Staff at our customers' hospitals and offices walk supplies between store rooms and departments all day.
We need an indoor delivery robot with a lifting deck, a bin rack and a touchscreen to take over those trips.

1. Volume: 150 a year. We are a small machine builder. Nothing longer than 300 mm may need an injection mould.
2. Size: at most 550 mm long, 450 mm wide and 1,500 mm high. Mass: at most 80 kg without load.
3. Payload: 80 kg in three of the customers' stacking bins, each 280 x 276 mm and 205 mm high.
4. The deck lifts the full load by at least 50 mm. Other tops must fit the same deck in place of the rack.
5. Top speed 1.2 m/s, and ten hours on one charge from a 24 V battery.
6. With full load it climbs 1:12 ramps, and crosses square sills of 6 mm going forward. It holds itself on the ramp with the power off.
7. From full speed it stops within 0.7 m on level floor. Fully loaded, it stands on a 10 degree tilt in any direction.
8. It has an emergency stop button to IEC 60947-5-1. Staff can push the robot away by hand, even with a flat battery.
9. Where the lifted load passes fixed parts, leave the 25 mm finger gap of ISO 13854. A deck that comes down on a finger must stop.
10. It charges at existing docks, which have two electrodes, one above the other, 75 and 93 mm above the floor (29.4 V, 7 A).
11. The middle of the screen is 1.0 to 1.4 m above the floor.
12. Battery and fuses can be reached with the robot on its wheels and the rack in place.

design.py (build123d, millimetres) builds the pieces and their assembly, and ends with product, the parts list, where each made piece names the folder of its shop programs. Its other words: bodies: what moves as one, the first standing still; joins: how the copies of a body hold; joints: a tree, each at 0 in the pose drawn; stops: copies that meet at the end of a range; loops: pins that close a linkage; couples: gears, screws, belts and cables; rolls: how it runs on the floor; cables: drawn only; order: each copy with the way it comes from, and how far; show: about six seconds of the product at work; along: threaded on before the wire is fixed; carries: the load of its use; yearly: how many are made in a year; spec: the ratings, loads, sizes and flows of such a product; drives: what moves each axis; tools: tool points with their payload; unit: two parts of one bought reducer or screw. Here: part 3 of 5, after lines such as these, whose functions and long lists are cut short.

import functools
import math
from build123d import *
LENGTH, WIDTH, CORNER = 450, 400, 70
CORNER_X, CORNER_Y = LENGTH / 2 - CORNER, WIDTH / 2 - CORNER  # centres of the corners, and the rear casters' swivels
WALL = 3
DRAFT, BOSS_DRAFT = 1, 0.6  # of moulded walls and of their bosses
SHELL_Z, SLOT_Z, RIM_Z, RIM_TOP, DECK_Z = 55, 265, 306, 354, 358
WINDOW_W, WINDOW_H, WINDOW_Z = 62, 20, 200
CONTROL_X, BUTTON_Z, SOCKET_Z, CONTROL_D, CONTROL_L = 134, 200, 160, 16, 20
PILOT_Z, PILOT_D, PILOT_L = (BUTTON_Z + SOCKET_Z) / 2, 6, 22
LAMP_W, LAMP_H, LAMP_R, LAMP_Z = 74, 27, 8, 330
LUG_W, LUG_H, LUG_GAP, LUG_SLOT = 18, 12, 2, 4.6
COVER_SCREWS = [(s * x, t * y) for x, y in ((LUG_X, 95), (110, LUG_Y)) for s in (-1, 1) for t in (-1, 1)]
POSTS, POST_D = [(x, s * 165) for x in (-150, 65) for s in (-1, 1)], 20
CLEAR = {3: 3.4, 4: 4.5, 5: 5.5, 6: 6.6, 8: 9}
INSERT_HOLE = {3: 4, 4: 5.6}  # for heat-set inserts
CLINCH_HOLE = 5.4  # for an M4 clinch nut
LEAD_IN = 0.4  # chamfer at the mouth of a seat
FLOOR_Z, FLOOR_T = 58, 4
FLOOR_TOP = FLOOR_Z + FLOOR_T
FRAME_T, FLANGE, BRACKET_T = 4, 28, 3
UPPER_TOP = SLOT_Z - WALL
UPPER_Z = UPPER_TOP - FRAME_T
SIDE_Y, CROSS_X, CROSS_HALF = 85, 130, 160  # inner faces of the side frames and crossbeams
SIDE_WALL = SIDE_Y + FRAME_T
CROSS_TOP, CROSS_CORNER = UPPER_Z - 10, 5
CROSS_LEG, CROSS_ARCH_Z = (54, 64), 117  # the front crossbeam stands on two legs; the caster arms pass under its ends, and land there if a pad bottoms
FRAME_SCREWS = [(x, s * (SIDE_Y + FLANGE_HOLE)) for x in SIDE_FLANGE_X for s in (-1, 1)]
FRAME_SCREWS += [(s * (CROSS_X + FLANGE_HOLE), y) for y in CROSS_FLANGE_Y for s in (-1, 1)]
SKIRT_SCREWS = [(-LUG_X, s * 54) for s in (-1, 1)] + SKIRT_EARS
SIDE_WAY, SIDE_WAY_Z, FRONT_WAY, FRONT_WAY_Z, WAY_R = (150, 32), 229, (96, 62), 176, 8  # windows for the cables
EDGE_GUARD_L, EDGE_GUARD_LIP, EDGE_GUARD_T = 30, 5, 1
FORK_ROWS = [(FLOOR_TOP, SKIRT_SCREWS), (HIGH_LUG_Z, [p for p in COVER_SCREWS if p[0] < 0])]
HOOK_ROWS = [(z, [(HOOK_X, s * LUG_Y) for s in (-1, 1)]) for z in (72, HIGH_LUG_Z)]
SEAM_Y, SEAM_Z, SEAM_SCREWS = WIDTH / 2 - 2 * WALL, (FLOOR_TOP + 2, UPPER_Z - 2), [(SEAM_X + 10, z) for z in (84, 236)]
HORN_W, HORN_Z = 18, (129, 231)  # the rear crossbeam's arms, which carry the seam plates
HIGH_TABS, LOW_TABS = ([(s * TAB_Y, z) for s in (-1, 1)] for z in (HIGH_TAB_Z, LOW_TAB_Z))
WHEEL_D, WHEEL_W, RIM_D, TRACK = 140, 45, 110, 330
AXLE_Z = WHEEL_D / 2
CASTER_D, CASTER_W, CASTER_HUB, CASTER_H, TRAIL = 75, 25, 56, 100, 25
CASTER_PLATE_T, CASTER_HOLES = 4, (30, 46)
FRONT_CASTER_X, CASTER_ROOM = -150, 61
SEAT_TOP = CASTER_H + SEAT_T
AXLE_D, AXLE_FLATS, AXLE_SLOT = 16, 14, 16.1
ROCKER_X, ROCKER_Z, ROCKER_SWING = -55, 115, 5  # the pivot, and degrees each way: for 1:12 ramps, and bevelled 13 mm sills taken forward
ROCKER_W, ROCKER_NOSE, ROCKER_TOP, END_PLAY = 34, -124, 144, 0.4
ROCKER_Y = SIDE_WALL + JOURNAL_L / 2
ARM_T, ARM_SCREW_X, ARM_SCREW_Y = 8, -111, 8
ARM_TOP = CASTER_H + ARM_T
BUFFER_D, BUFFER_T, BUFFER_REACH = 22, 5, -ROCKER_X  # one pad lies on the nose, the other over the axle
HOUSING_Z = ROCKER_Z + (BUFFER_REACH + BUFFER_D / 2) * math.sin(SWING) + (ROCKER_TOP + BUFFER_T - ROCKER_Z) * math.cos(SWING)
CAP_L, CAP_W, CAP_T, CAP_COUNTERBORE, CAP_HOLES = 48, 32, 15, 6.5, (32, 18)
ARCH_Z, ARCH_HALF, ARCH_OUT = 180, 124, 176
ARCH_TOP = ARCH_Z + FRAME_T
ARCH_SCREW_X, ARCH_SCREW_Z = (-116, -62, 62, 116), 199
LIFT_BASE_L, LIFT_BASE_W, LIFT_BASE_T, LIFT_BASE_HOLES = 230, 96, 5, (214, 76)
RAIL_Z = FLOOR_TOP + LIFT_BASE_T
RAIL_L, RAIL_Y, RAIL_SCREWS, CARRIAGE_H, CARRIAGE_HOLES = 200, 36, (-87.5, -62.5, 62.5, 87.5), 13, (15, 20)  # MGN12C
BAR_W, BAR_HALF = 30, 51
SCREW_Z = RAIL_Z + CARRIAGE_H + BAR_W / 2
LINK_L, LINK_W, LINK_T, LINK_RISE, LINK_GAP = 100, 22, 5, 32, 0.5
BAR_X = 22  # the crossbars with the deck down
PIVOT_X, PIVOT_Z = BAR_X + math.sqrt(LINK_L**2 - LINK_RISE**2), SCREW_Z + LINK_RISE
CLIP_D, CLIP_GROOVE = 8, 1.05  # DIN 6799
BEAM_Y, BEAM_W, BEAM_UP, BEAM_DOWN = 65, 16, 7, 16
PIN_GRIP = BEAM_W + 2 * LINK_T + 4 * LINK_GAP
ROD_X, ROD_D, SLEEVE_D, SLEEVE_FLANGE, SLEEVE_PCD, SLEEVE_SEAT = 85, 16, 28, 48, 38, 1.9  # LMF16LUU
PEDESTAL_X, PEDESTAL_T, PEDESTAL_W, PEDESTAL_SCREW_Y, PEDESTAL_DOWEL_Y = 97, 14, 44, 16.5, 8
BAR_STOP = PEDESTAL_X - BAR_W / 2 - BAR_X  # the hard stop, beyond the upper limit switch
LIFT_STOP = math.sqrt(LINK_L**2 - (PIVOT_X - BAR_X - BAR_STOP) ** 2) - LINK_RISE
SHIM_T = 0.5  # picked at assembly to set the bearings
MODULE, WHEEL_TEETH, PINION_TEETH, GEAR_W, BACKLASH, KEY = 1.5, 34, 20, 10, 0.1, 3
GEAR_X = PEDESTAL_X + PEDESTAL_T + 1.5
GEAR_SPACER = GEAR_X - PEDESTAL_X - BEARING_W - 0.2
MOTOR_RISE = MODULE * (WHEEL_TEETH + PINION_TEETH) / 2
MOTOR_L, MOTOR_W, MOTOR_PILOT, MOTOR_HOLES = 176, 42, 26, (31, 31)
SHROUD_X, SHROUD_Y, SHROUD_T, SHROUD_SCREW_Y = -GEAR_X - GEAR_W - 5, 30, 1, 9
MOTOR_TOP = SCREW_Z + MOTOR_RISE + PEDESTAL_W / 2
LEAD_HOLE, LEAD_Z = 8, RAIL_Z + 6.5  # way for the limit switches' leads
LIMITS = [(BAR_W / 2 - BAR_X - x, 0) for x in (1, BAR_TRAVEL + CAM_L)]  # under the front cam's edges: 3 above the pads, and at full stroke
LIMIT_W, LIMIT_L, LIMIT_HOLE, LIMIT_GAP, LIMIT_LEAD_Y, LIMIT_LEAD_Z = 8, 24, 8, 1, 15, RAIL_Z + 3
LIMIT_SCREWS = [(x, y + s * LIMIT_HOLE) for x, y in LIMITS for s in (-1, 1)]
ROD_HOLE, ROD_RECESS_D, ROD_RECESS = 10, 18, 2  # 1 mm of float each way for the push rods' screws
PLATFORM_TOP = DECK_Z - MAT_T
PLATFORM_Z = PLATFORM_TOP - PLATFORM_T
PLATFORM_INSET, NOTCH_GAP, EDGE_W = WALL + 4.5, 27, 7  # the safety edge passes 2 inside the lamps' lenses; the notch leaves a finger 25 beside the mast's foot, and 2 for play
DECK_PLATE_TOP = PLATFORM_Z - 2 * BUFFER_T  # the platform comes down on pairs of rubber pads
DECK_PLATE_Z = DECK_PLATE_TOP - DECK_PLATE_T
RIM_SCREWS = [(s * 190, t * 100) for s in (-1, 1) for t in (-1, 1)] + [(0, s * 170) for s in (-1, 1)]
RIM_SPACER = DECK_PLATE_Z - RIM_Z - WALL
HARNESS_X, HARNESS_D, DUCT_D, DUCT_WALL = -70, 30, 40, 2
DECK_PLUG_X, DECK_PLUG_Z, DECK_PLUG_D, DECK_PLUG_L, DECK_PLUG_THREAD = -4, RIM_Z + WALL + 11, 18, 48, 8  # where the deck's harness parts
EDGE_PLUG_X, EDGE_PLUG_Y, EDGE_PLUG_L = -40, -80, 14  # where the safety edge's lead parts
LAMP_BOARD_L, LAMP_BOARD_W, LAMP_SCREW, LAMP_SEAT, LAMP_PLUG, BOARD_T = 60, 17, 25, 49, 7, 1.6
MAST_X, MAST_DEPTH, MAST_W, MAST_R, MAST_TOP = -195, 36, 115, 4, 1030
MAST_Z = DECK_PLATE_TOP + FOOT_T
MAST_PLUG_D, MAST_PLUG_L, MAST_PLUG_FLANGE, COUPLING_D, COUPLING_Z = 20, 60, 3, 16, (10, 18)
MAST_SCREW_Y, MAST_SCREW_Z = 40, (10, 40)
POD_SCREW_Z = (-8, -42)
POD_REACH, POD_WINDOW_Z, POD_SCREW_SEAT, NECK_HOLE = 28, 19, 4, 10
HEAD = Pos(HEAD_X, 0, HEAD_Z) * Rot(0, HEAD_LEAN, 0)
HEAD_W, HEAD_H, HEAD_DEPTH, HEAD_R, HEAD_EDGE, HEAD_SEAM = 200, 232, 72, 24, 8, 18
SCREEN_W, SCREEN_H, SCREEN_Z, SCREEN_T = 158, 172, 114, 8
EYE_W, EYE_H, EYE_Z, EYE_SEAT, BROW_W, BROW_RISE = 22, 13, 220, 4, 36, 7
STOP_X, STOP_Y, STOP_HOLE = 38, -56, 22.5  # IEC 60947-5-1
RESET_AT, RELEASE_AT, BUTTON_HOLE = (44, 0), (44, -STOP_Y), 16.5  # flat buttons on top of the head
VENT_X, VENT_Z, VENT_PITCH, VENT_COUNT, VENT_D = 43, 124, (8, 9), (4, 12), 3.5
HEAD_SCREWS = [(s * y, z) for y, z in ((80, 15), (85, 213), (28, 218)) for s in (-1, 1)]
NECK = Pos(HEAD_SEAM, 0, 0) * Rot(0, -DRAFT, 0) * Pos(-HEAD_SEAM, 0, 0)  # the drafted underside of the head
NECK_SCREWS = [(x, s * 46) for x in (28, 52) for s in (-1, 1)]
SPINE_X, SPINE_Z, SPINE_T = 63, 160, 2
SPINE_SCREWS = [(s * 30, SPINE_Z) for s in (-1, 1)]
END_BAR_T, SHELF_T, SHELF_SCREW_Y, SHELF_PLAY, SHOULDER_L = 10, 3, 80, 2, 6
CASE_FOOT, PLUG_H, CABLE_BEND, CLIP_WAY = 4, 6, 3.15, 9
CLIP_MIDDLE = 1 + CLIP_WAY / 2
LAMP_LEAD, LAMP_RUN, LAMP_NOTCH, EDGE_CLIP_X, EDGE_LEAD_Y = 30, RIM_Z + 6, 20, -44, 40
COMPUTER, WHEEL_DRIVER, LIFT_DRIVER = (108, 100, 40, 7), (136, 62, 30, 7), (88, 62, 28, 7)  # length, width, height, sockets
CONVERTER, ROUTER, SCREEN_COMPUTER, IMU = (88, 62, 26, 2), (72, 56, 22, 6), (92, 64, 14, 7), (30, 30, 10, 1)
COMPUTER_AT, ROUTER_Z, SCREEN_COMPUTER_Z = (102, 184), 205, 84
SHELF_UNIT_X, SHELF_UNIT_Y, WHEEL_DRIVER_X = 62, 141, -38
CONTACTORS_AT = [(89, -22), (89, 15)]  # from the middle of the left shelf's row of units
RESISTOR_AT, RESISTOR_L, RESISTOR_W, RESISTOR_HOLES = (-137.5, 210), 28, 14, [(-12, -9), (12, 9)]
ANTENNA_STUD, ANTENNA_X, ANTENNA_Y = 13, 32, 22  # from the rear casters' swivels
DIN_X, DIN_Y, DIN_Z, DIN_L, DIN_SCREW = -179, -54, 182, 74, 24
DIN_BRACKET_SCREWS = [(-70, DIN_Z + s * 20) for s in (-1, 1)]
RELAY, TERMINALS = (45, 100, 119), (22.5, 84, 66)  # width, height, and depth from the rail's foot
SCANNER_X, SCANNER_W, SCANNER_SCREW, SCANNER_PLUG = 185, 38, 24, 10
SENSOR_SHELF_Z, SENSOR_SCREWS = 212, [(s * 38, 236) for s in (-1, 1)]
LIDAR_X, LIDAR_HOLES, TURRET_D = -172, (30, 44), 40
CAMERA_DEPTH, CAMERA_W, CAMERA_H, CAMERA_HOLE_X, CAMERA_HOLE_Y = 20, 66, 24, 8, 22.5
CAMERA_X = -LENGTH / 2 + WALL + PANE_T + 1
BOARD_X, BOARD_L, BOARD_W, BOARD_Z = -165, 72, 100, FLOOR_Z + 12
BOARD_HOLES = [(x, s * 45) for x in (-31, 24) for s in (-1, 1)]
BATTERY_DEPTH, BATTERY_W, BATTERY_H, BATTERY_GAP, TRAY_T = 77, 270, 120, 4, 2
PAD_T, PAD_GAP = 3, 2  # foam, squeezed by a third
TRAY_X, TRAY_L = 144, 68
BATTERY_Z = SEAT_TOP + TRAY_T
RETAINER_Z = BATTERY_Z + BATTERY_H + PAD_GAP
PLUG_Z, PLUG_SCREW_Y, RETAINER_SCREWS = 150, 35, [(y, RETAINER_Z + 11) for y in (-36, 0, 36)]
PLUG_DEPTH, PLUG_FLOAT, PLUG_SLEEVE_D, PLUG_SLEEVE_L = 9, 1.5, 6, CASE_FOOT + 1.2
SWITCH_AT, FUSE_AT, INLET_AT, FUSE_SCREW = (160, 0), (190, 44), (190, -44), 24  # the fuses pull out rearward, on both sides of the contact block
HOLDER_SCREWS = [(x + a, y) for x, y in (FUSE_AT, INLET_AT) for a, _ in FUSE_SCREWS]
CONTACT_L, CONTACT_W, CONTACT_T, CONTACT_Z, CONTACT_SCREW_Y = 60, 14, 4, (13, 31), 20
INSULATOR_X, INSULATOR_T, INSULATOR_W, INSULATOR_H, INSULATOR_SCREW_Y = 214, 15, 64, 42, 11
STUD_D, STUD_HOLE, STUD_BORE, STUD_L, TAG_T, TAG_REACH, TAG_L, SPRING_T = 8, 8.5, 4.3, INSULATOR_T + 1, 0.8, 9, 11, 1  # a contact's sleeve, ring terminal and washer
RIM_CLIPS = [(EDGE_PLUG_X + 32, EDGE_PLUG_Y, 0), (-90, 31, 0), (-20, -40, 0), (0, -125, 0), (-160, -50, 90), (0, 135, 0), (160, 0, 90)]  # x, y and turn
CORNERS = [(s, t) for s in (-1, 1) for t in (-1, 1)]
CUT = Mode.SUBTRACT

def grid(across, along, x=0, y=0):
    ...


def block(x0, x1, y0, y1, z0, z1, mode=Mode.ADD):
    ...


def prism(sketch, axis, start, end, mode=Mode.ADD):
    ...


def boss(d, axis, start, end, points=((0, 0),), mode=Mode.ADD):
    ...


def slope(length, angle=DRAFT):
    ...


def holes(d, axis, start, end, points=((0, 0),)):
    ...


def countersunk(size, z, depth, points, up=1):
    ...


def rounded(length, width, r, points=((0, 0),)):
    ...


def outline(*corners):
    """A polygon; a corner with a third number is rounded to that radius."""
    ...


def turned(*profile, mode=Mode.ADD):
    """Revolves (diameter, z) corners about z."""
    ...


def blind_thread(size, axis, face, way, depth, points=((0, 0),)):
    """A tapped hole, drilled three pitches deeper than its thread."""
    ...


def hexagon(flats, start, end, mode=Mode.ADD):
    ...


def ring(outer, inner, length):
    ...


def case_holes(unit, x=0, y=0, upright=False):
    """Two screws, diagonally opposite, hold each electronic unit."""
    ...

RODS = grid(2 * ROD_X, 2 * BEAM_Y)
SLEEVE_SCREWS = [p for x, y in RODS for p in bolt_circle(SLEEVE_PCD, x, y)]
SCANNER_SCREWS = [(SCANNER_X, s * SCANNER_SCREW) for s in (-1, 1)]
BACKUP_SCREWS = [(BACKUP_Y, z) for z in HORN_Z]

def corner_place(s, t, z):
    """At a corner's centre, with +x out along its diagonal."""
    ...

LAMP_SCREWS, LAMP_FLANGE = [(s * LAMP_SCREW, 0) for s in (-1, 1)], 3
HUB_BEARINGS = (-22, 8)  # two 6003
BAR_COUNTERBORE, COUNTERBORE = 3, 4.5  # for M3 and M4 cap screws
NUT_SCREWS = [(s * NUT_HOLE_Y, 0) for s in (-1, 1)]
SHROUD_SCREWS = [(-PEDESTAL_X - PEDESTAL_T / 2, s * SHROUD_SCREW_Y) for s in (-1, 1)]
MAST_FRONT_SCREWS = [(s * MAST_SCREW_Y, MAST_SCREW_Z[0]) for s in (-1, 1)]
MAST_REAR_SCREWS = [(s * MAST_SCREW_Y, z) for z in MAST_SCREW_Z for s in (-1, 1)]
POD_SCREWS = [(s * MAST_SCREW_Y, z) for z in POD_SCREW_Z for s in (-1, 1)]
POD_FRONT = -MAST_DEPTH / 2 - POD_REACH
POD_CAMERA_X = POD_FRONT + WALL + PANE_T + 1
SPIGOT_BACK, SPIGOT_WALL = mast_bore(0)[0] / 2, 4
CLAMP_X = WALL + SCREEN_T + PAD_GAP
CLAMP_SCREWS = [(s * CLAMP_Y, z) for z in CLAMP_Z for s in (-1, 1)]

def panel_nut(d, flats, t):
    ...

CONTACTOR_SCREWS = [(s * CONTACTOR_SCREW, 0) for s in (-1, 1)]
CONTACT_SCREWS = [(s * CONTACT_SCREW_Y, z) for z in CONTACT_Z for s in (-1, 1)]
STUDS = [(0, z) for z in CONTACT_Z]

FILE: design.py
def make_contact_block():
    with BuildPart() as part:
        block(-INSULATOR_T / 2, INSULATOR_T / 2, -INSULATOR_W / 2, INSULATOR_W / 2, 0, INSULATOR_H)
        holes(CLEAR[4], "x", -INSULATOR_T, INSULATOR_T, CONTACT_SCREWS)
        holes(STUD_HOLE, "x", -INSULATOR_T, INSULATOR_T, STUDS)
        blind_thread(4, "z", 0, 1, 14, [(0, s * INSULATOR_SCREW_Y) for s in (-1, 1)])
    return part.part


def make_charging_contact():
    with BuildPart() as part:
        prism(rounded(CONTACT_L, CONTACT_W, 2), "z", 0, CONTACT_T)
        countersunk(4, CONTACT_T, CONTACT_T, [(s * CONTACT_SCREW_Y, 0) for s in (-1, 0, 1)])
    return part.part

def make_contact_sleeve():
    """Carries the current through the block and stands 1 out of it, so that the middle screw clamps metal only."""
    return ring(STUD_D, STUD_BORE, STUD_L)


def make_ring_terminal():
    with BuildPart() as part:
        boss(STUD_D, "z", 0, TAG_T)
        block(0, TAG_REACH, -2, 2, 0, TAG_T)
        boss(5, "z", 0, TAG_L, [(TAG_REACH, 0)])
        holes(STUD_BORE, "z", 0, TAG_T)
    return part.part


def make_terminal_washer():
    return ring(9, STUD_BORE, SPRING_T)  # conical and 1.3 high when free; the nut presses it flat


def make_deck_socket():
    """Ends the base's harness. z = 0 is where it meets the deck plug."""
    with BuildPart() as part:
        turned((0, -DECK_PLUG_L), (16, -DECK_PLUG_L), (DECK_PLUG_D, 10 - DECK_PLUG_L), (DECK_PLUG_D, 0), (COUPLING_D, 0),
               (COUPLING_D, DECK_PLUG_THREAD), (0, DECK_PLUG_THREAD))
    return part.part


def make_deck_plug():
    with BuildPart() as part:
        turned((0, DECK_PLUG_THREAD), (COUPLING_D, DECK_PLUG_THREAD), (COUPLING_D, 0), (MAST_PLUG_D, 0), (MAST_PLUG_D, 14), (DECK_PLUG_D, 15),
               (DECK_PLUG_D, DECK_PLUG_L - 10), (16, DECK_PLUG_L), (0, DECK_PLUG_L))
    return part.part


def make_plug_holder():
    """A C-clip on a self-adhesive foot; the plug lies in it along x."""
    axis = DECK_PLUG_Z - RIM_Z - WALL
    with BuildPart() as part:
        block(-9, 9, -10, 10, 0, 1.5)
        boss(DECK_PLUG_D + 3, "x", -5, 5, [(0, axis)])
        holes(DECK_PLUG_D, "x", -5, 5, [(0, axis)])
        block(-5, 5, 0.6 - DECK_PLUG_D / 2, DECK_PLUG_D / 2 - 0.6, axis, 2 * axis, CUT)
    return part.part


def make_edge_socket():
    with BuildPart() as part:
        block(-EDGE_PLUG_L, 0, -5, 5, 0, 7)
        block(-7, 0, -3.5, 3.5, 1.5, 5.5, CUT)
    return part.part


def make_edge_plug():
    with BuildPart() as part:
        block(0, EDGE_PLUG_L, -4.5, 4.5, 0.5, 6.5)
        block(-7, 0, -3.5, 3.5, 1.5, 5.5)
    return part.part


def make_cable_clip():
    """The cable runs through it along x."""
    with BuildPart() as part:
        block(-7, 7, -7, 7, 0, 1)
        block(-3, 3, -CLIP_MIDDLE, CLIP_MIDDLE, 0, 2 * CLIP_MIDDLE)
        block(-3, 3, -CLIP_WAY / 2, CLIP_WAY / 2, 1, 1 + CLIP_WAY, CUT)
    return part.part


def edge_grommet(length, width):
    with BuildPart() as part:
        prism(rounded(length, width, WAY_R), "z", 0, FRAME_T)
        for z in (-1, FRAME_T):
            prism(rounded(length + 4, width + 4, WAY_R + 2), "z", z, z + 1)
        prism(rounded(length - 2, width - 2, WAY_R - 1), "z", -1, FRAME_T + 1, CUT)
    return part.part


def make_side_grommet():
    return edge_grommet(*SIDE_WAY)


def make_front_grommet():
    return edge_grommet(*FRONT_WAY)


def make_edge_guard():
    """Lies along x on the edge z = 0 of a sheet."""
    h, t = EDGE_GUARD_L / 2, EDGE_GUARD_T
    with BuildPart() as part:
        block(-h, h, -FRAME_T / 2 - t, FRAME_T / 2 + t, -EDGE_GUARD_LIP, t)
        block(-h, h, -FRAME_T / 2, FRAME_T / 2, -EDGE_GUARD_LIP, 0, CUT)
    return part.part


def make_corner_guard():
    """The same strip, laid round a crossbeam's top corner at x = z = 0."""
    h, t, lip = EDGE_GUARD_L / 2, EDGE_GUARD_T, EDGE_GUARD_LIP
    with BuildPart() as part:
        for out, mode in ((t, Mode.ADD), (0, CUT)):
            prism(outline((-h, -h), (out, -h), (out, out, CROSS_CORNER + out), (-h, out)), "y", -FRAME_T / 2 - out, FRAME_T / 2 + out, mode)
        block(-h, -lip, -FRAME_T, FRAME_T, -h, -lip, CUT)
    return part.part


def make_grommet():
    d = HARNESS_D
    with BuildPart() as part:
        turned((d - 4, -2), (d + 5, -2), (d + 5, 0), (d, 0), (d, FRAME_T), (d + 5, FRAME_T), (d + 5, FRAME_T + 2), (d - 4, FRAME_T + 2))
    return part.part


# ======== Standard parts


def shank(d, length):
    return [(0, -length), (0.8 * d, -length), (d, 0.1 * d - length)]


def make_cap_screw(d, length):
    head, key = {3: (5.5, 2.5), 4: (7, 3), 5: (8.5, 4), 6: (10, 5), 8: (13, 6)}[d]
    with BuildPart() as part:
        turned(*shank(d, length), (d, 0), (head, 0), (head, d), (0, d))
        hexagon(key, d / 2, d, CUT)
    return part.part


def make_button_screw(d, length):
    head, key = {3: (5.7, 2), 4: (7.6, 2.5), 5: (9.5, 3), 6: (10.5, 4), 8: (14, 5)}[d]
    h = 0.55 * d
    with BuildPart() as part:
        turned(*shank(d, length), (d, 0), (head, 0), (head, 0.2 * h), (0.8 * head, 0.65 * h), (0.5 * head, h), (0, h))
        hexagon(key, 0.3 * h, h, CUT)
    return part.part


def make_countersunk_screw(d, length):
    with BuildPart() as part:
        turned(*shank(d, length), (d, -0.62 * d), (2.24 * d, 0), (0, 0))
        hexagon({4: 2.5, 5: 3, 8: 5}[d], -0.4 * d, 0, CUT)
    return part.part


def make_shoulder_screw():
    """ISO 7379, 6 x M5; z = 0 is the end of its shoulder."""
    with BuildPart() as part:
        turned(*shank(5, 9.5), (5, 0), (6, 0), (6, SHOULDER_L), (10, SHOULDER_L), (10, SHOULDER_L + 4.5), (0, SHOULDER_L + 4.5))
        hexagon(3, SHOULDER_L + 2, SHOULDER_L + 4.5, CUT)
    return part.part


WASHER_T = 1.6


def make_pivot_washer():
    return ring(18, 6.4, WASHER_T)


def make_tapping_screw():
    with BuildPart() as part:
        turned((0, -9.5), (0.6, -9.5), (2.9, -7.2), (2.9, 0), (5.5, 0), (5.5, 1.4), (3.6, 2.4), (0, 2.4))
    return part.part


def make_insert(d, length):
    with BuildPart() as part:
        turned((d, -length), (INSERT_HOLE[d], -length), (INSERT_HOLE[d], 0), (d, 0))
    return part.part


def make_clinch_nut():
    with BuildPart() as part:
        turned((4, -0.9), (CLINCH_HOLE, -0.9), (CLINCH_HOLE, 0), (7.9, 0), (7.9, 2), (4, 2))
    return part.part


def make_board_standoff():
    return ring(4.2, 3, BOARD_Z - FLOOR_Z)


def make_rim_spacer():
    with BuildPart() as part:
        hexagon(8, 0, RIM_SPACER)
        boss(4, "z", RIM_SPACER, RIM_SPACER + 7)
        holes(4, "z", 0, 10)
    return part.part


def make_terminal_nut():
    return panel_nut(4, 7, 5)


def make_antenna_nut():
    return panel_nut(6, 10, 5.2)


def make_dowel():
    with BuildPart() as part:
        boss(4.01, "z", 0, 12)  # m6
        chamfer(part.edges().filter_by(GeomType.CIRCLE), LEAD_IN)
    return part.part


def make_e_clip():
    with BuildPart() as part:
        add(ring(16, CLIP_D, 1))
        block(0, 8, -3.4, 3.4, 0, 1, CUT)
    return part.part


# ======== Where each copy stands, what it moves with, and the order of assembly

UP, DOWN, FRONT, REAR, LEFT, RIGHT = (0, 0, 1), (0, 0, -1), (-1, 0, 0), (1, 0, 0), (0, -1, 0), (0, 1, 0)
HALF_TURN = Rot(0, 0, 180)
SIDES = (("left", -1, HALF_TURN), ("right", 1, Pos()))
places, bodies, joins, joints, stops, loops, order = {}, {"chassis": []}, [], [], [], [], []


def at(point, z, x=None):
    return Plane(origin=point, z_dir=z, x_dir=x).location


def put(piece, *spots, body="chassis"):
    """Places copies of a piece and gives their names."""
    before = len(places.setdefault(piece, []))
    places[piece] += spots
    names = [f"{piece}-{before + k + 1}" for k in range(len(spots))]
    bodies.setdefault(body, []).extend(names)
    return names


def step(copies, way, travel=40):
    return {"put": copies, "from": list(way), "travel": travel}


def turn_with(frame, way):
    return tuple((frame * Pos(*way)).position - frame.position)


def fasten(piece, way, level, points, body="chassis", frame=Pos(), travel=None, into=None):
    """A step that puts screws, nuts or inserts, heads toward way, on a face at that level; into: what they are pressed into."""
    axis = [abs(v) for v in way].index(1)
    copies = put(piece, *[frame * at((*p[:axis], level, *p[axis:]), way) for p in points], body=body)
    if into:
        join("press", copies, into)
    return step(copies, turn_with(frame, way), travel or float(piece.rpartition("x")[2]) + 2)


def reached(last, way, travel):
    """The same step, for what first has to come in from another side."""
    return {"put": last["put"], "path": [[v * last["travel"] for v in last["from"]], [v * travel for v in way]]}


def join(how, copies, others):
    joins.extend([a, b, how] for a in copies for b in others)


def aside(name, steps, way, travel):
    return [{"group": name, "steps": steps}, step(["@" + name], way, travel)]


def clips(wall, way, along, *points):
    """A step that sticks cable clips on a face that looks that way; along: the cable's run."""
    stuck = put("Cable clip", *[at(point, way, along) for point in points])
    join("glue", stuck, wall)
    return step(stuck, way, 8)


def joint(name, kind, on, point, axis, **more):
    joints.append({"name": name, "type": kind, "on": on, "moves": name, "at": list(point), "axis": list(axis), **more})


# ---- Frame: stitch-welded in a fixture, then powder-coated
bottom = put("Bottom plate", Pos(0, 0, FLOOR_Z))
seats = put("Caster seat", *[Pos(CORNER_X, t * CORNER_Y, CASTER_H) * turn for side, t, turn in SIDES])
sides = put("Side frame", *[turn * Pos(0, SIDE_Y, FLOOR_TOP) for side, t, turn in SIDES])
housings = put("Rocker housing", *[turn * Pos(0, SIDE_WALL, HOUSING_Z) for side, t, turn in SIDES])
front_beam = put("Front crossbeam", HALF_TURN * Pos(CROSS_X, 0, SEAT_TOP))
rear_beam = put("Rear crossbeam", Pos(CROSS_X, 0, SEAT_TOP))
tray = put("Battery tray", Pos(0, 0, SEAT_TOP))
seam_plates = put("Seam plate", Pos(0, -SEAM_Y, 0), Pos(0, SEAM_Y - BRACKET_T, 0))
join("weld", seats + sides + front_beam, bottom)
join("weld", seam_plates, rear_beam)
join("weld", front_beam + rear_beam, sides + housings)
join("weld", rear_beam + tray, seats)
joins.extend([housing, wall, "weld"] for housing, wall in zip(housings, sides))
board_posts = [(BOARD_X + x, y) for x, y in BOARD_HOLES]
order += [step(bottom, UP), step(seats + sides, UP, 100), step(housings[:1], LEFT), step(housings[1:], RIGHT)]
order += [step(front_beam, FRONT, 120), step(rear_beam, REAR, 120), step(tray, REAR, 100), step(seam_plates[:1], LEFT), step(seam_plates[1:], RIGHT)]
order += [fasten("Clinch nut", FRONT, LENGTH / 2 - WALL - TRAY_T, LOW_TABS, travel=10, into=tray)]
order += [fasten("Board standoff", DOWN, BOARD_Z, board_posts, travel=20, into=bottom)]
linings = put("Side grommet", *[at((0, t * SIDE_Y, SIDE_WAY_Z), (0, t, 0), REAR) for t in (-1, 1)])
linings += put("Front grommet", at((-CROSS_X, 0, FRONT_WAY_Z), FRONT, RIGHT))
joins.extend([lining, wall, "snap"] for lining, wall in zip(linings, sides + front_beam))
order += [step([lining], way, 20) for lining, way in zip(linings, (LEFT, RIGHT, FRONT))]
BEAM_MIDDLE, GUARD_Y = -CROSS_X - FRAME_T / 2, 37
GUARDED_EDGES = [("Corner guard", -CROSS_HALF, CROSS_TOP, UP, LEFT), ("Edge guard", 4 - GUARD_Y, SEAT_TOP, DOWN, LEFT)]  # where leads cross the front crossbeam
GUARDED_EDGES += [edge for t in (-1, 1) for edge in (("Edge guard", t * GUARD_Y, CROSS_TOP, UP, LEFT), ("Edge guard", t * CROSS_LEG[0], 86, (0, -t, 0), UP))]
for name, y, z, way, along in GUARDED_EDGES:
    strip = put(name, at((BEAM_MIDDLE, y, z), way, along))
    join("glue", strip, front_beam)
    order += [step(strip, way, 20)]
ROOF_RUN_X, ROOF_RUN = -90, HOUSING_Z + FRAME_T + CLIP_MIDDLE  # where the hub motors' leads rise, and how high
ROOF_RUNS = {side: (Vector(ROOF_RUN_X, t * 145, ROOF_RUN), Vector(x, t * 100, ROOF_RUN)) for (side, t, turn), x in zip(SIDES, (6, 22))}
order += [clips([roof], UP, b - a, (a + 2 * b) / 3 - (0, 0, CLIP_MIDDLE)) for roof, (a, b) in zip(housings, ROOF_RUNS.values())]
order += [clips(bottom, UP, REAR, *[(x, -72, FLOOR_TOP) for x in (-70, 0, 60)]), clips(bottom, UP, RIGHT, (110, 74, FLOOR_TOP))]
order += [clips(rear_beam, FRONT, UP, (CROSS_X, 14, 116), (CROSS_X, -20, 116), (CROSS_X, 145, 135), (CROSS_X, -134, 170))]
order += [clips(rear_beam, FRONT, UP, (CROSS_X, 180, HORN_Z[0])), clips(tray, DOWN, RIGHT, (204, -100, SEAT_TOP))]

# ---- Drive wheels on their rockers
drives, rolling = [], []
for side, t, turn in SIDES:
    body, wheel, out, inward = f"{side} rocker", f"{side} drive wheel", (0, t, 0), (0, -t, 0)
    y, pivot, hub = t * ROCKER_Y, [(ROCKER_X, ROCKER_Z)], at((0, t * TRACK / 2, AXLE_Z), out, REAR)
    rocker = put("Rocker", Pos(0, y, AXLE_Z), body=body)
    buffers = put("Bump stop", *[Pos(ROCKER_X + s * BUFFER_REACH, y, ROCKER_TOP) for s in (-1, 1)], body=body)
    join("glue", buffers, rocker)
    steps = [fasten("Rocker bush", (0, s, 0), y + s * ROCKER_W / 2, pivot, body, travel=20, into=rocker) for s in (-1, 1)]
    order += [{"group": body, "steps": [step(rocker, UP), *steps, step(buffers, UP)]}, reached(step(["@" + body], DOWN, 31.5), out, 120)]
    order += [fasten("Rocker pin", out, t * SIDE_WALL, pivot, travel=60), fasten("Pivot washer", inward, t * SIDE_Y, pivot, travel=20)]
    order += [fasten("Button screw M6x16", inward, t * (SIDE_Y - WASHER_T), pivot)]
    arm = put("Caster arm", at((0, y, CASTER_H if t > 0 else ARM_TOP), (0, 0, t), REAR), body=body)
    order += [step(arm, FRONT, 170), fasten("Button screw M8x20", DOWN, CASTER_H, [(ARM_SCREW_X, y + s * ARM_SCREW_Y) for s in (-1, 1)], body, travel=70)]
    motor = put("Hub motor stator", hub, body=body) + put("Hub motor rotor", hub, body=wheel) + put("Drive tyre", hub, body=wheel)
    motor += put("Hub brake", hub, body=body) + put("Hub motor cover", hub * Pos(0, 0, WHEEL_W / 2 - 2), body=wheel)
    motor += put("Hub bearing", *[hub * Pos(0, 0, z) for z in HUB_BEARINGS], body=wheel)
    cap_z = AXLE_Z - AXLE_FLATS / 2 - CAP_T
    order += [step(motor, DOWN, 100), step(put("Axle cap", Pos(0, y, cap_z), body=body), DOWN)]
    order += [fasten("Cap screw M6x20", DOWN, cap_z + CAP_COUNTERBORE, grid(*CAP_HOLES, 0, y), body)]
    joint(body, "hinge", "chassis", (ROCKER_X, y, ROCKER_Z), RIGHT, range=[-ROCKER_SWING, ROCKER_SWING])  # either end drops into dips in the floor
    joint(wheel, "hinge", body, hub.position, LEFT)
    stops += [{"joint": body, "at": s * ROCKER_SWING, "between": [buffer, housings[t > 0]]} for s, buffer in zip((1, -1), buffers)]
    drives.append({"joint": wheel, "by": motor[:2], "rated": 6, "peak": 18, "speed": 985, "brake": True})  # 1.2 m/s
    rolling.append([wheel, motor[2]])

# ---- Casters: the front ones on the rockers, the rear ones on the frame
for end, x in (("front", FRONT_CASTER_X), ("rear", CORNER_X)):
    for side, t, turn in SIDES:
        name, body = f"{end} {side} caster", f"{side} rocker" if end == "front" else "chassis"
        top, axle = (x, t * CORNER_Y, CASTER_H), (x - TRAIL, t * CORNER_Y, CASTER_D / 2)
        caster = put("Caster plate", Pos(*top), body=body) + put("Caster fork", Pos(*top), body=f"{name} swivel")
        caster += put("Caster hub", at(axle, RIGHT), body=f"{name} wheel") + put("Caster tyre", at(axle, RIGHT), body=f"{name} wheel")
        order += [step(caster, DOWN, 110)]
        for k, way in enumerate((-1, 1)):  # past the wheel
            screws = fasten("Button screw M6x10", DOWN, CASTER_H - CASTER_PLATE_T, grid(*CASTER_HOLES, *top[:2])[k::2], body)
            order += [{"put": screws["put"], "path": [[0, 0, -12], [0, way * 12, 0], [0, 0, -CASTER_H]]}]
        joint(f"{name} swivel", "hinge", body, top, UP)
        joint(f"{name} wheel", "hinge", f"{name} swivel", axle, LEFT)
        rolling.append([f"{name} wheel", caster[-1]])

# ---- Lift: the screw drives two crossbars apart, which raise four pairs of links
lift_base = put("Lift base", Pos(0, 0, FLOOR_TOP))
SCREW_AXIS, MOTOR_AXIS = Pos(0, 0, SCREW_Z), Pos(0, 0, SCREW_Z + MOTOR_RISE)
lead_screw = put("Lead screw", SCREW_AXIS, body="lead screw")
ENDS = (("front", -1, HALF_TURN), ("rear", 1, Pos()))
nuts = [put(f"Lift nut {end}", turn * Pos(BAR_X - BAR_W / 2, 0, SCREW_Z), body=f"{end} crossbar")[0] for end, s, turn in ENDS]
lift, spindle, carriage_screws = [step(lift_base, UP)], [step(lead_screw + nuts, UP)], []
for t in (-1, 1):
    guide = put("Lift rail", Pos(0, t * RAIL_Y, RAIL_Z))
    guide += [put("Lift carriage", Pos(s * BAR_X, t * RAIL_Y, RAIL_Z), body=f"{end} crossbar")[0] for end, s, turn in ENDS]
    lift += [step(guide, UP), fasten("Cap screw M3x8", UP, RAIL_Z + 3.5, [(x, t * RAIL_Y) for x in RAIL_SCREWS])]
lift += [step(put("Limit switch", *[Pos(x, y, RAIL_Z) for x, y in LIMITS]), UP), fasten("Cap screw M3x8", UP, RAIL_Z + 3.5, LIMIT_SCREWS)]
lift += [clips(lift_base, UP, REAR, (-35, LIMIT_LEAD_Y, RAIL_Z), (40, LIMIT_LEAD_Y, RAIL_Z), (40, -LIMIT_LEAD_Y, RAIL_Z))]
lift += [fasten("Dowel 4x12", UP, FLOOR_TOP, grid(2 * PEDESTAL_X + PEDESTAL_T, 2 * PEDESTAL_DOWEL_Y), into=lift_base)]
for end, s, turn in ENDS:
    body, out = f"{end} crossbar", (s, 0, 0)
    bar = put("Crossbar", turn * Pos(BAR_X, 0, SCREW_Z), body=body)
    pins = put("Crossbar pin", *[at((s * BAR_X, t * BAR_HALF, SCREW_Z), (0, t, 0)) for t in (-1, 1)], body=body)
    join("press", pins, bar)
    spindle += aside(body, [step(bar, UP), step(pins[:1], LEFT), step(pins[1:], RIGHT)], out, 130)
    spindle += [fasten("Cap screw M4x30", out, s * (BAR_X + BAR_W / 2 - COUNTERBORE), NUT_SCREWS, body, SCREW_AXIS)]
    seat = at((s * PEDESTAL_X, 0, SCREW_Z), out)
    inner, outer = put("Screw bearing inner", seat, body="lead screw"), put("Screw bearing outer", seat)
    housing = put("Bearing block" if s > 0 else "Motor block", turn * Pos(PEDESTAL_X, 0, SCREW_Z))
    join("press", inner, lead_screw)
    join("press", outer, housing)
    spindle += [step(put("Bearing shim", seat * Pos(0, 0, -SHIM_T), body="lead screw"), out), step(inner + outer, out), step(housing, out)]
    level = SCREW_Z + BAR_W / 2 - BAR_COUNTERBORE
    carriage_screws += [fasten("Cap screw M3x30", UP, level, grid(*CARRIAGE_HOLES, s * BAR_X, t * RAIL_Y), body) for t in (-1, 1)]
    joint(body, "slide", "chassis", (s * BAR_X, 0, SCREW_Z), out, range=[0, BAR_STOP])
lift += aside("lift spindle", spindle, UP, 100) + carriage_screws
lift += [fasten("Countersunk screw M5x16", DOWN, FLOOR_TOP, grid(2 * PEDESTAL_X + PEDESTAL_T, 2 * PEDESTAL_SCREW_Y))]
motor_flange = MOTOR_AXIS * Pos(-PEDESTAL_X, 0, 0)
lift_motor = put("Lift motor", motor_flange) + put("Lift motor shaft", motor_flange, body="lift pinion")
lift += [{"put": lift_motor, "path": [[32, 0, 0], [0, 0, 60]]}]
lift += [fasten("Cap screw M4x16", FRONT, COUNTERBORE - PEDESTAL_T, grid(*MOTOR_HOLES), frame=motor_flange)]
for gear, axis, body, shaft in (("Lift gear", SCREW_AXIS, "lead screw", lead_screw), ("Lift pinion", MOTOR_AXIS, "lift pinion", lift_motor[1:])):
    hub = axis * Rot(180 / PINION_TEETH * (body == "lift pinion"), 0, 0) * at((-GEAR_X, 0, 0), FRONT, UP)
    clip = put("E clip", hub * Pos(0, 0, GEAR_W + 0.07) * Rot(0, 0, 90), body=body)
    join("snap", clip, shaft)
    lift += [step(put("Gear spacer", hub * Pos(0, 0, -GEAR_SPACER), body=body), FRONT), step(put("Gear key", hub, body=body), turn_with(hub, REAR), 10)]
    lift += [step(put(gear, hub, body=body), FRONT), step(clip, turn_with(hub, LEFT), 30)]
cable_bush = put("Cable bush", at((PEDESTAL_X + PEDESTAL_T, 0, LEAD_Z), REAR))
join("glue", cable_bush, ["Bearing block-1"])
lift += [step(cable_bush, REAR), step(put("Gear guard", Pos(0, 0, MOTOR_TOP)), FRONT), fasten("Button screw M3x8", UP, MOTOR_TOP + SHROUD_T, SHROUD_SCREWS)]
places["Lift motor shaft"][0] *= Rot(180 / PINION_TEETH, 0, 0)
joint("lift", "slide", "chassis", (ROD_X, BEAM_Y, UPPER_TOP), UP, range=[0, LIFT_STOP])  # from stop to stop; the driver uses STROKE of it
joint("lead screw", "hinge", "chassis", (0, 0, SCREW_Z), REAR)
joint("lift pinion", "hinge", "chassis", (-PEDESTAL_X, 0, SCREW_Z + MOTOR_RISE), REAR)


def link(end, s, t, layer):
    """One link with its two bushes; layer -1 is inboard of the beam, 1 outboard."""
    name, y = f"link {len(loops) + 1}", t * (BEAM_Y + layer * (BEAM_W / 2 + LINK_GAP + LINK_T / 2))
    spot = at((s * BAR_X, y - LINK_T / 2, SCREW_Z), RIGHT, (s * (PIVOT_X - BAR_X), 0, LINK_RISE))
    plate, bushes = put("Lift link", spot, body=name), put("Link bush", spot, spot * Pos(LINK_L, 0, 0), body=name)
    join("press", bushes, plate)
    joint(name, "hinge", f"{end} crossbar", (s * BAR_X, y, SCREW_Z), RIGHT)
    loops.append({"between": [name, "lift"], "at": [s * PIVOT_X, y, PIVOT_Z], "axis": list(RIGHT)})
    return aside(name, [step(plate, UP), step(bushes, RIGHT, 10)], (0, t, 0), 45)


for t in (-1, 1):
    out = (0, t, 0)
    beam = put("Lift beam", at((0, t * BEAM_Y, PIVOT_Z), LEFT, REAR), body="lift")
    rods = put("Push rod", *[Pos(s * ROD_X, t * BEAM_Y, PIVOT_Z + BEAM_UP) for s in (-1, 1)], body="lift")
    rod_screws = fasten("Cap screw M8x35", DOWN, PIVOT_Z - BEAM_DOWN, [(s * ROD_X, t * BEAM_Y) for s in (-1, 1)], "lift")
    for end, s, turn in ENDS:
        lift += link(end, s, t, -1)
        lift += [step(put("Link spacer", at((s * BAR_X, t * (BEAM_Y - BEAM_W / 2), SCREW_Z), out), body=f"{end} crossbar"), out)]
    lift += aside(beam[0], [step(beam, UP), step(rods, UP), rod_screws], out, 45)
    for end, s, turn in ENDS:
        lift += link(end, s, t, 1)
        pin = put("Beam pin", at((s * PIVOT_X, t * (BAR_HALF + PIN_GRIP), PIVOT_Z), (0, -t, 0)), body="lift")
        y = t * (BAR_HALF + PIN_GRIP + 0.02)
        upper_clip = put("E clip", at((s * PIVOT_X, t * (BAR_HALF - 0.02), PIVOT_Z), (0, -t, 0), DOWN), body="lift")
        lower_clip = put("E clip", at((s * BAR_X, y, SCREW_Z), out, DOWN), body=f"{end} crossbar")
        join("snap", upper_clip, pin)
        join("snap", lower_clip, [f"Crossbar pin-{CORNERS.index((s, t)) + 1}"])
        lift += [step(pin, out), step(upper_clip + lower_clip, UP, 30)]
order += aside("lift unit", lift, UP, 260) + [fasten("Button screw M4x8", DOWN, FLOOR_Z, grid(*LIFT_BASE_HOLES))]
# 4.6 N m through the spur stage and both nuts (38 % efficient) lift 1530 N at the bottom. The links give more as they rise, so the driver
# lowers its current limit with the height, to 3000 N all the way. The speed is the mean over the stroke, with the motor at up to 4500 rpm
drives.append({"joint": "lift", "by": lift_motor, "rated": 1500, "peak": 3000, "speed": 11, "brake": True})

# ---- Electrics in the frame
FRONT_WALL, REAR_WALL = -CROSS_X - FRAME_T, CROSS_X + FRAME_T
DRIVER_SHELVES = {side: turn * Pos(0, SHELF_UNIT_Y, ARCH_TOP) for side, t, turn in SIDES}
for side, t, turn in SIDES:
    order += [reached(step(put("Driver shelf", turn * Pos(0, SIDE_WALL, ARCH_Z)), FRONT, 4.5), (0, t, 0), 120)]
    order += [fasten("Button screw M4x8", (0, t, 0), t * (SIDE_WALL + FRAME_T), [(x, ARCH_SCREW_Z) for x in ARCH_SCREW_X])]
UNITS = {
    "Main computer": (COMPUTER, at((FRONT_WALL, *COMPUTER_AT), FRONT, UP)),
    "Wheel driver": (WHEEL_DRIVER, DRIVER_SHELVES["left"] * Pos(WHEEL_DRIVER_X, 0, 0) * HALF_TURN),
    "Lift driver": (LIFT_DRIVER, DRIVER_SHELVES["right"] * Pos(SHELF_UNIT_X, 0, 0) * HALF_TURN),
    "Converter": (CONVERTER, DRIVER_SHELVES["right"] * Pos(-SHELF_UNIT_X, 0, 0) * HALF_TURN),
    "Router": (ROUTER, at((CROSS_X, 0, ROUTER_Z), FRONT, RIGHT)),
    "Inertial sensor": (IMU, at((0, 0, UPPER_Z), DOWN, REAR)),
    "Screen computer": (SCREEN_COMPUTER, HEAD * NECK * at((SPINE_X - SPINE_T, 0, SCREEN_COMPUTER_Z), FRONT, UP)),
}


def mount(name, travel=25):
    unit, spot = UNITS[name]
    return [step(put(name, spot), turn_with(spot, UP), travel), fasten("Button screw M4x8", UP, CASE_FOOT, case_holes(unit), frame=spot)]


SWITCH, FUSE, INLET = (Pos(x, y, FLOOR_TOP) for x, y in (SWITCH_AT, FUSE_AT, INLET_AT))
BATTERY_PLUG = Pos(CROSS_X, 0, PLUG_Z)
order += [{"put": put("Main switch", SWITCH), "path": [[0, 0, 19], [100, 0, 0]]}]
order += [fasten("Main switch nut", DOWN, FLOOR_Z, [SWITCH_AT], travel=25)]
order += [step(put("Fuse holder", FUSE) + put("Charge inlet", INLET), REAR, 80)]
order += [fasten("Button screw M4x8", DOWN, FLOOR_Z, HOLDER_SCREWS)]
DOCK = Pos(INSULATOR_X, 0, FLOOR_TOP)
steps = [step(put("Contact block", DOCK), UP), step(put("Charging contact", *[DOCK * at((INSULATOR_T / 2, 0, z), REAR, RIGHT) for z in CONTACT_Z]), REAR)]
steps += [fasten("Countersunk screw M4x25", REAR, INSULATOR_T / 2 + CONTACT_T, CONTACT_SCREWS, frame=DOCK)]
steps += [fasten("Terminal nut", FRONT, -INSULATOR_T / 2, CONTACT_SCREWS, frame=DOCK, travel=10)]
STUD_END = INSULATOR_T / 2 - STUD_L
TAGS = [DOCK * at((STUD_END, *stud), FRONT, LEFT) for stud in STUDS]
steps += [fasten("Countersunk screw M4x30", REAR, INSULATOR_T / 2 + CONTACT_T, STUDS, frame=DOCK)]
steps += [fasten("Contact sleeve", FRONT, INSULATOR_T / 2, STUDS, frame=DOCK, travel=30), step(put("Ring terminal", *TAGS), FRONT, 15)]
steps += [fasten("Terminal washer", FRONT, STUD_END - TAG_T, STUDS, frame=DOCK, travel=15)]
steps += [fasten("Terminal nut", FRONT, STUD_END - TAG_T - SPRING_T, STUDS, frame=DOCK, travel=15)]
order += aside("charging contacts", steps, REAR, 40)
order += [fasten("Cap screw M4x16", DOWN, FLOOR_Z, [(INSULATOR_X, s * INSULATOR_SCREW_Y) for s in (-1, 1)])]
BOARD = Pos(BOARD_X, 0, BOARD_Z)
order += [step(put("Signal board", BOARD), FRONT, 100), fasten("Button screw M3x8", UP, BOARD_Z + BOARD_T, board_posts)]
PLUG_SCREWS = [(s * PLUG_SCREW_Y, PLUG_Z) for s in (-1, 1)]
order += [step(put("Battery plug", BATTERY_PLUG) + put("Battery plug sleeve", *[at((CROSS_X, *p), FRONT) for p in PLUG_SCREWS]), UP, 140)]
order += [reached(fasten("Button screw M4x10", FRONT, CROSS_X - PLUG_SLEEVE_L, PLUG_SCREWS), UP, 130)]
RESISTOR = at((-CROSS_X, *RESISTOR_AT), REAR, RIGHT)
order += [step(put("Precharge resistor", RESISTOR), REAR), fasten("Button screw M4x8", UP, CASE_FOOT, RESISTOR_HOLES, frame=RESISTOR)]
order += [step(put("Backup battery", Pos(REAR_WALL, 0, 0)), REAR), fasten("Button screw M4x8", REAR, REAR_WALL + CASE_FOOT, BACKUP_SCREWS)]
for name, nut, z in (("Pilot lamp", "Pilot lamp nut", PILOT_Z), ("Power button", "Panel nut", BUTTON_Z), ("Charging socket", "Panel nut", SOCKET_Z)):
    order += [fasten(name, LEFT, -SEAM_Y, [(CONTROL_X, z)], travel=25), fasten(nut, RIGHT, BRACKET_T - SEAM_Y, [(CONTROL_X, z)], travel=22)]
for name, way in (("Wheel driver", LEFT), ("Lift driver", RIGHT)):
    driver, screws = mount(name, 2)
    order += [reached(driver, way, 100), screws]
for name in ("Main computer", "Converter", "Router"):
    order += mount(name)
order += [clips([f"{name}-1"], RIGHT, REAR, (x, SHELF_UNIT_Y + UNITS[name][0][1] / 2, 200)) for name, x in (("Lift driver", 70), ("Converter", -28))]
CONTACTORS = [DRIVER_SHELVES["left"] * Pos(x, y, 0) for x, y in CONTACTORS_AT]
for spot in CONTACTORS:
    order += [step(put("Contactor", spot), LEFT, 80), fasten("Button screw M4x8", UP, CASE_FOOT, CONTACTOR_SCREWS, frame=spot)]

ANTENNAS = [(CORNER_X + ANTENNA_X, t * (CORNER_Y + ANTENNA_Y)) for t in (-1, 1)]
order += [fasten("Antenna", UP, SEAT_TOP, ANTENNAS, travel=15), fasten("Antenna nut", DOWN, CASTER_H, ANTENNAS, travel=12)]
DIN = at((DIN_X, DIN_Y, DIN_Z), LEFT, REAR)
din_rail = put("DIN rail", DIN)
order += [step(put("Rail bracket", Pos(DIN_X, DIN_Y, DIN_Z)), FRONT), fasten("Button screw M4x8", FRONT, FRONT_WALL - BRACKET_T, DIN_BRACKET_SCREWS)]
order += [step(din_rail, LEFT), fasten("Button screw M4x6", UP, 1, [(s * DIN_SCREW, 0) for s in (-1, 1)], frame=DIN)]
MODULES = {"Safety relay": (RELAY, DIN * Pos(13, 0, 0)), "Terminal block": (TERMINALS, DIN * Pos(-22, 0, 0))}
for name, (size, spot) in MODULES.items():
    module = put(name, spot)
    join("clamp", module, din_rail)  # by the module's own spring clip
    order += [step(module, FRONT, 90)]
BASE_CAMERA, LIDAR = Pos(CAMERA_X, 0, WINDOW_Z) * Rot(180, 0, 0), Pos(LIDAR_X, 0, SENSOR_SHELF_Z + BRACKET_T)
CAMERA_SCREWS = [(CAMERA_HOLE_X, s * CAMERA_HOLE_Y) for s in (-1, 1)]
steps = [step(put("Sensor bracket", Pos(FRONT_WALL, 0, SENSOR_SHELF_Z)), UP), step(put("Depth camera", BASE_CAMERA), DOWN)]
steps += [fasten("Button screw M3x8", DOWN, -CAMERA_H / 2 - BRACKET_T, CAMERA_SCREWS, frame=BASE_CAMERA), step(put("Lidar", LIDAR), UP)]
steps += [fasten("Button screw M3x8", DOWN, -BRACKET_T, grid(*LIDAR_HOLES), frame=LIDAR)]
order += aside("sensor unit", steps, FRONT, 100) + [fasten("Button screw M4x8", FRONT, FRONT_WALL - BRACKET_T, SENSOR_SCREWS)]
RETAINER = Pos(REAR_WALL, 0, RETAINER_Z)
retainer = put("Battery retainer", RETAINER)
side_pads = put("Battery pad", *[at((TRAY_X + TRAY_L / 2, t * (BATTERY_W / 2 + PAD_GAP), BATTERY_Z + 14), (0, -t, 0), REAR) for t in (-1, 1)])
back_pad = put("Battery pad", RETAINER * at((BATTERY_DEPTH + BATTERY_GAP + PAD_GAP, 0, -27), FRONT, RIGHT))
top_pads = put("Battery pad", *[RETAINER * at((BATTERY_GAP + BATTERY_DEPTH / 2, t * 36, 0), DOWN, REAR) for t in (-1, 1)])
join("glue", side_pads, tray)
join("glue", back_pad + top_pads, retainer)
order += [step(side_pads, UP), step(put("Battery", Pos(REAR_WALL, 0, BATTERY_Z)), REAR, 110)]
order += aside("padded retainer", [step(retainer, UP), step(back_pad, FRONT), step(top_pads, DOWN)], REAR, 100)
order += [fasten("Button screw M4x6", REAR, REAR_WALL + TRAY_T, RETAINER_SCREWS)]

# ---- Upper plate and slot cover
upper_plate, grommet = put("Upper plate", Pos(0, 0, UPPER_Z)), put("Grommet", Pos(HARNESS_X, 0, UPPER_Z))
join("snap", grommet, upper_plate)
steps = [step(upper_plate, UP), step(put("Deck post", *[Pos(x, y, UPPER_TOP) for x, y in POSTS]), UP), fasten("Button screw M8x16", DOWN, UPPER_Z, POSTS)]
SCANNER = Pos(SCANNER_X, 0, UPPER_TOP)
steps += [step(put("Rear lidar", SCANNER), UP), fasten("Button screw M3x8", UP, UPPER_TOP + CASE_FOOT, SCANNER_SCREWS)]
steps += [clips(upper_plate, DOWN, REAR, *[(x, y, UPPER_Z) for x, y in ((-120, 44), (-20, 44), (-108, 28), (72, 8), (-168, -153), (-121, -156), (-30, -163))])]
order += aside("upper frame", steps + [step(grommet, UP)] + mount("Inertial sensor"), UP, 130) + [fasten("Button screw M4x8", UP, UPPER_TOP, FRAME_SCREWS)]
order += [fasten("Linear bearing", UP, UPPER_TOP, RODS, travel=160), fasten("Cap screw M4x6", UP, UPPER_TOP + SLEEVE_SEAT, SLEEVE_SCREWS)]
cover, duct = put("Slot cover", Pos(0, 0, UPPER_TOP)), put("Harness duct", Pos(HARNESS_X, 0, UPPER_TOP))
join("glue", duct, cover)
order += [step(cover, UP, 100), step(duct, UP)]
order += [fasten("Shell screw M4x16", UP, SLOT_Z, COVER_SCREWS), fasten("Button screw M4x12", DOWN, FLOOR_Z, SKIRT_SCREWS)]

# ---- Deck
deck_plate, rim = put("Deck plate", Pos(0, 0, DECK_PLATE_Z)), put("Deck rim", Pos(0, 0, RIM_Z))
DECK_PLUG, EDGE_PLUG = at((DECK_PLUG_X, 0, DECK_PLUG_Z), REAR, RIGHT), Pos(EDGE_PLUG_X, EDGE_PLUG_Y, RIM_Z + WALL)
holder, deck_plug = put("Plug holder", Pos(DECK_PLUG_X + 26, 0, RIM_Z + WALL)), put("Deck plug", DECK_PLUG)
rim_clips = put("Cable clip", *[Pos(x, y, RIM_Z + WALL) * Rot(0, 0, turn) for x, y, turn in RIM_CLIPS]) + holder + put("Edge socket", EDGE_PLUG)
join("snap", deck_plug, holder)
join("glue", rim_clips, rim)
LAMPS, steps = [corner_place(s, t, LAMP_Z) for s, t in CORNERS], [step(rim, UP), step(rim_clips, UP)]
for lamp in LAMPS:
    lens, inward = put("Lamp lens", lamp), turn_with(lamp, FRONT)
    join("glue", lens, rim)
    steps += [step(lens, inward), step(put("Lamp board", lamp * at((LAMP_SEAT - BOARD_T, 0, 0), REAR, RIGHT)), inward)]
    steps += [fasten("Tapping screw", FRONT, LAMP_SEAT - BOARD_T, LAMP_SCREWS, frame=lamp, travel=10)]
steps = aside("rim with lamps", steps, DOWN, 60) + [fasten("Button screw M4x8", DOWN, RIM_Z, RIM_SCREWS), step(deck_plug, UP)]
mast_socket = put("Mast socket", Pos(MAST_X, 0, DECK_PLATE_Z))
DECK_PADS = [Pos(x + 25, y, DECK_PLATE_TOP) for x, y in POSTS]
deck_pads, platform_pads = put("Bump stop", *DECK_PADS), put("Bump stop", *[spot * Pos(0, 0, BUFFER_T) for spot in DECK_PADS], body="lift")
join("glue", deck_pads, deck_plate)
spacers = put("Rim spacer", *[Pos(x, y, RIM_Z + WALL) for x, y in RIM_SCREWS])
order += aside("deck", [step(deck_plate, UP), step(deck_pads, UP), step(mast_socket + spacers, DOWN)] + steps, UP, 70)  # wired on the bench, up to its plug
order += [fasten("Countersunk screw M8x20", UP, DECK_PLATE_TOP, POSTS)]
order += [reached(step(put("Deck socket", DECK_PLUG), FRONT, 10), UP, 40)]  # coupled through the deck plate's window
order += [reached(step(put("Edge plug", EDGE_PLUG), REAR, 10), UP, 40)]  # on its loop, with the platform held above it
platform, mat = put("Platform", Pos(0, 0, PLATFORM_Z), body="lift"), put("Deck mat", Pos(0, 0, PLATFORM_TOP), body="lift")
edge = put("Safety edge", Pos(0, 0, PLATFORM_Z - EDGE_W), body="lift")
edge_clip = put("Cable clip", at((EDGE_CLIP_X, EDGE_LEAD_Y, PLATFORM_Z), DOWN, REAR), body="lift")
join("glue", mat + edge + edge_clip + platform_pads, platform)
order += aside("platform", [step(platform, UP), step(edge + edge_clip + platform_pads, DOWN), step(mat, UP)], UP, 40)
order += [fasten("Button screw M8x20", UP, PLATFORM_TOP - ROD_RECESS, RODS, "lift")]  # tightened with the deck down and the platform held rearward, each where its rod's bearing holds it
stops += [{"joint": "lift", "at": 0, "between": [platform_pads[0], deck_pads[0]]}, {"joint": "lift", "at": LIFT_STOP, "between": ["Crossbar-2", "Bearing block-1"]}]

# ---- Shells: they carry no leads, and come off the standing robot. Four screws in its back free the rear one, and with it battery and fuses.
# It covers the four screws of the front one, which stands on its lower lugs; the upper ones pass 2 under the upper plate.
front_shell, rear_shell = put("Front shell", Pos(0, 0, SHELL_Z)), put("Rear shell", Pos(0, 0, SHELL_Z))
feet, guides = (put("Shell lug", *[Pos(x, y, z) for x, y in points]) for z, points in FORK_ROWS)
laps = put("Lap strip", *[at((0, t * SEAM_Y, sum(SEAM_Z) / 2), (0, t, 0), REAR) for t in (-1, 1)])
pane = put("Sensor window", at((WALL - LENGTH / 2, 0, WINDOW_Z), REAR, RIGHT))
hooks = put("Shell hook", *[at((x, y, z + LUG_H / 2), (0, 0, y), REAR) for z, points in HOOK_ROWS for x, y in points])
join("glue", feet + guides + laps + pane, front_shell)
join("glue", hooks, rear_shell)
order += aside("front shell", [step(front_shell, UP), step(feet, DOWN), step(guides, UP), step(laps + pane, REAR)], FRONT, 400)
order += [fasten("Countersunk screw M4x8", (0, t, 0), t * (SEAM_Y + WALL), SEAM_SCREWS) for t in (-1, 1)]
order += aside("rear shell", [step(rear_shell, UP), step(hooks, FRONT, 60)], REAR, 140)
order += [fasten("Shell screw M4x8", REAR, LENGTH / 2, HIGH_TABS + LOW_TABS)]

# ---- Mast and head
FOOT, POD = Pos(MAST_X, 0, MAST_Z), Pos(MAST_X, 0, MAST_TOP)
POD_CAMERA = POD * Pos(POD_CAMERA_X, 0, POD_WINDOW_Z)
head_up, head_front, head_rear = (turn_with(HEAD, way) for way in (UP, FRONT, REAR))
mast = [step(put("Mast foot", FOOT), UP), step(put("Mast", FOOT), UP, 60)]
join("glue", ["Mast-1"], ["Mast foot-1"])  # epoxy fills the spigot's play, so that the screws clamp solid
mast += [fasten("Button screw M5x12", FRONT, -MAST_DEPTH / 2, MAST_FRONT_SCREWS, frame=FOOT)]
mast += [fasten("Button screw M5x12", REAR, MAST_DEPTH / 2, MAST_REAR_SCREWS, frame=FOOT)]
mast += [fasten("Button screw M5x12", (0, t, 0), t * MAST_W / 2, [(0, MAST_SCREW_Z[0])], frame=FOOT) for t in (-1, 1)]
pod, pane = put("Sensor pod", POD), put("Sensor window", POD * Pos(POD_FRONT + WALL, 0, WALL) * Rot(0, -DRAFT, 0) * at((0, 0, POD_WINDOW_Z - WALL), REAR, RIGHT))
join("glue", pane, pod)
steps = [step(pod, UP), fasten("Insert M4x8", UP, 0, NECK_SCREWS, frame=HEAD * NECK, into=pod)]
nut_bars = put("Pod nut bar", *[POD * at((SPIGOT_BACK - SPIGOT_WALL + slope(z + 6, BOSS_DRAFT), 0, z), FRONT, RIGHT) for z in POD_SCREW_Z])
join("glue", nut_bars, pod)
steps += [step(nut_bars, DOWN, 60), step(pane, UP, 70)]
steps += [step(put("Depth camera", POD_CAMERA), UP, 70), fasten("Button screw M3x8", DOWN, POD_SCREW_SEAT - POD_WINDOW_Z, CAMERA_SCREWS, frame=POD_CAMERA)]
mast += aside("pod", steps, UP, 50) + [fasten("Button screw M4x12", REAR, MAST_DEPTH / 2, POD_SCREWS, frame=POD)]
back = put("Head rear shell", HEAD)
STOP, RESET, RELEASE = (HEAD * Pos(HEAD_SEAM, y, HEAD_H) * Rot(0, DRAFT, 0) * Pos(x - HEAD_SEAM, 0, 0) for x, y in ((STOP_X, STOP_Y), RESET_AT, RELEASE_AT))
SPEAKERS = [HEAD * at((HEAD_SEAM, t * (HEAD_W / 2 - WALL), VENT_Z), (0, -t, 0), REAR) * Rot(0, -DRAFT, 0) * Pos(VENT_X - HEAD_SEAM, 0, 0) for t in (-1, 1)]
stop_button = put("Stop button", STOP) + put("Stop button knob", STOP, body="stop button")
joint("stop button", "slide", "chassis", STOP.position, head_up, range=[-4, 0], holds_by=stop_button)
speakers = put("Speaker", *SPEAKERS)
join("glue", speakers, back)
steps = [step(back, UP), fasten("Insert M4x6", FRONT, SPINE_X, SPINE_SCREWS, frame=HEAD * NECK, into=back), step(speakers, head_front, 50)]
mast += aside("back of head", steps, head_up, 20)
spine = put("Head bracket", HEAD * NECK)
clinch_nuts = fasten("Clinch nut", REAR, SPINE_X, case_holes(SCREEN_COMPUTER, 0, SCREEN_COMPUTER_Z, upright=True), frame=HEAD * NECK, travel=10, into=spine)
mast += aside("head bracket", [step(spine, UP), clinch_nuts], head_front, 70)
mast += [reached(fasten("Button screw M4x12", UP, WALL + SPINE_T, NECK_SCREWS, frame=HEAD * NECK), head_front, 80)]
mast += [fasten("Button screw M4x8", FRONT, SPINE_X - SPINE_T, SPINE_SCREWS, frame=HEAD * NECK)]
mast += [step(stop_button, head_up, 50), fasten("Stop button nut", DOWN, -WALL, [(0, 0)], frame=STOP, travel=45)] + mount("Screen computer", 50)
for name, spot in (("Reset button", RESET), ("Brake release", RELEASE)):
    mast += [step(put(name, spot), head_up, 25), fasten("Panel nut", DOWN, -WALL, [(0, 0)], frame=spot, travel=22)]
face, eye = put("Head front shell", HEAD), put("Colour camera", HEAD * Pos(EYE_SEAT, 0, EYE_Z))
eye_pane = put("Camera window", HEAD * at((0, 0, EYE_Z), REAR, RIGHT))
join("glue", eye + eye_pane, face)
steps = [step(face, UP), fasten("Insert M3x6", REAR, HEAD_SEAM, HEAD_SCREWS, frame=HEAD, into=face)]
steps += [fasten("Insert M3x6", REAR, CLAMP_X, CLAMP_SCREWS, frame=HEAD, into=face), step(eye_pane, head_front), step(eye, head_rear)]
steps += [step(put("Touchscreen", HEAD * Pos(0, 0, SCREEN_Z)), head_rear)]
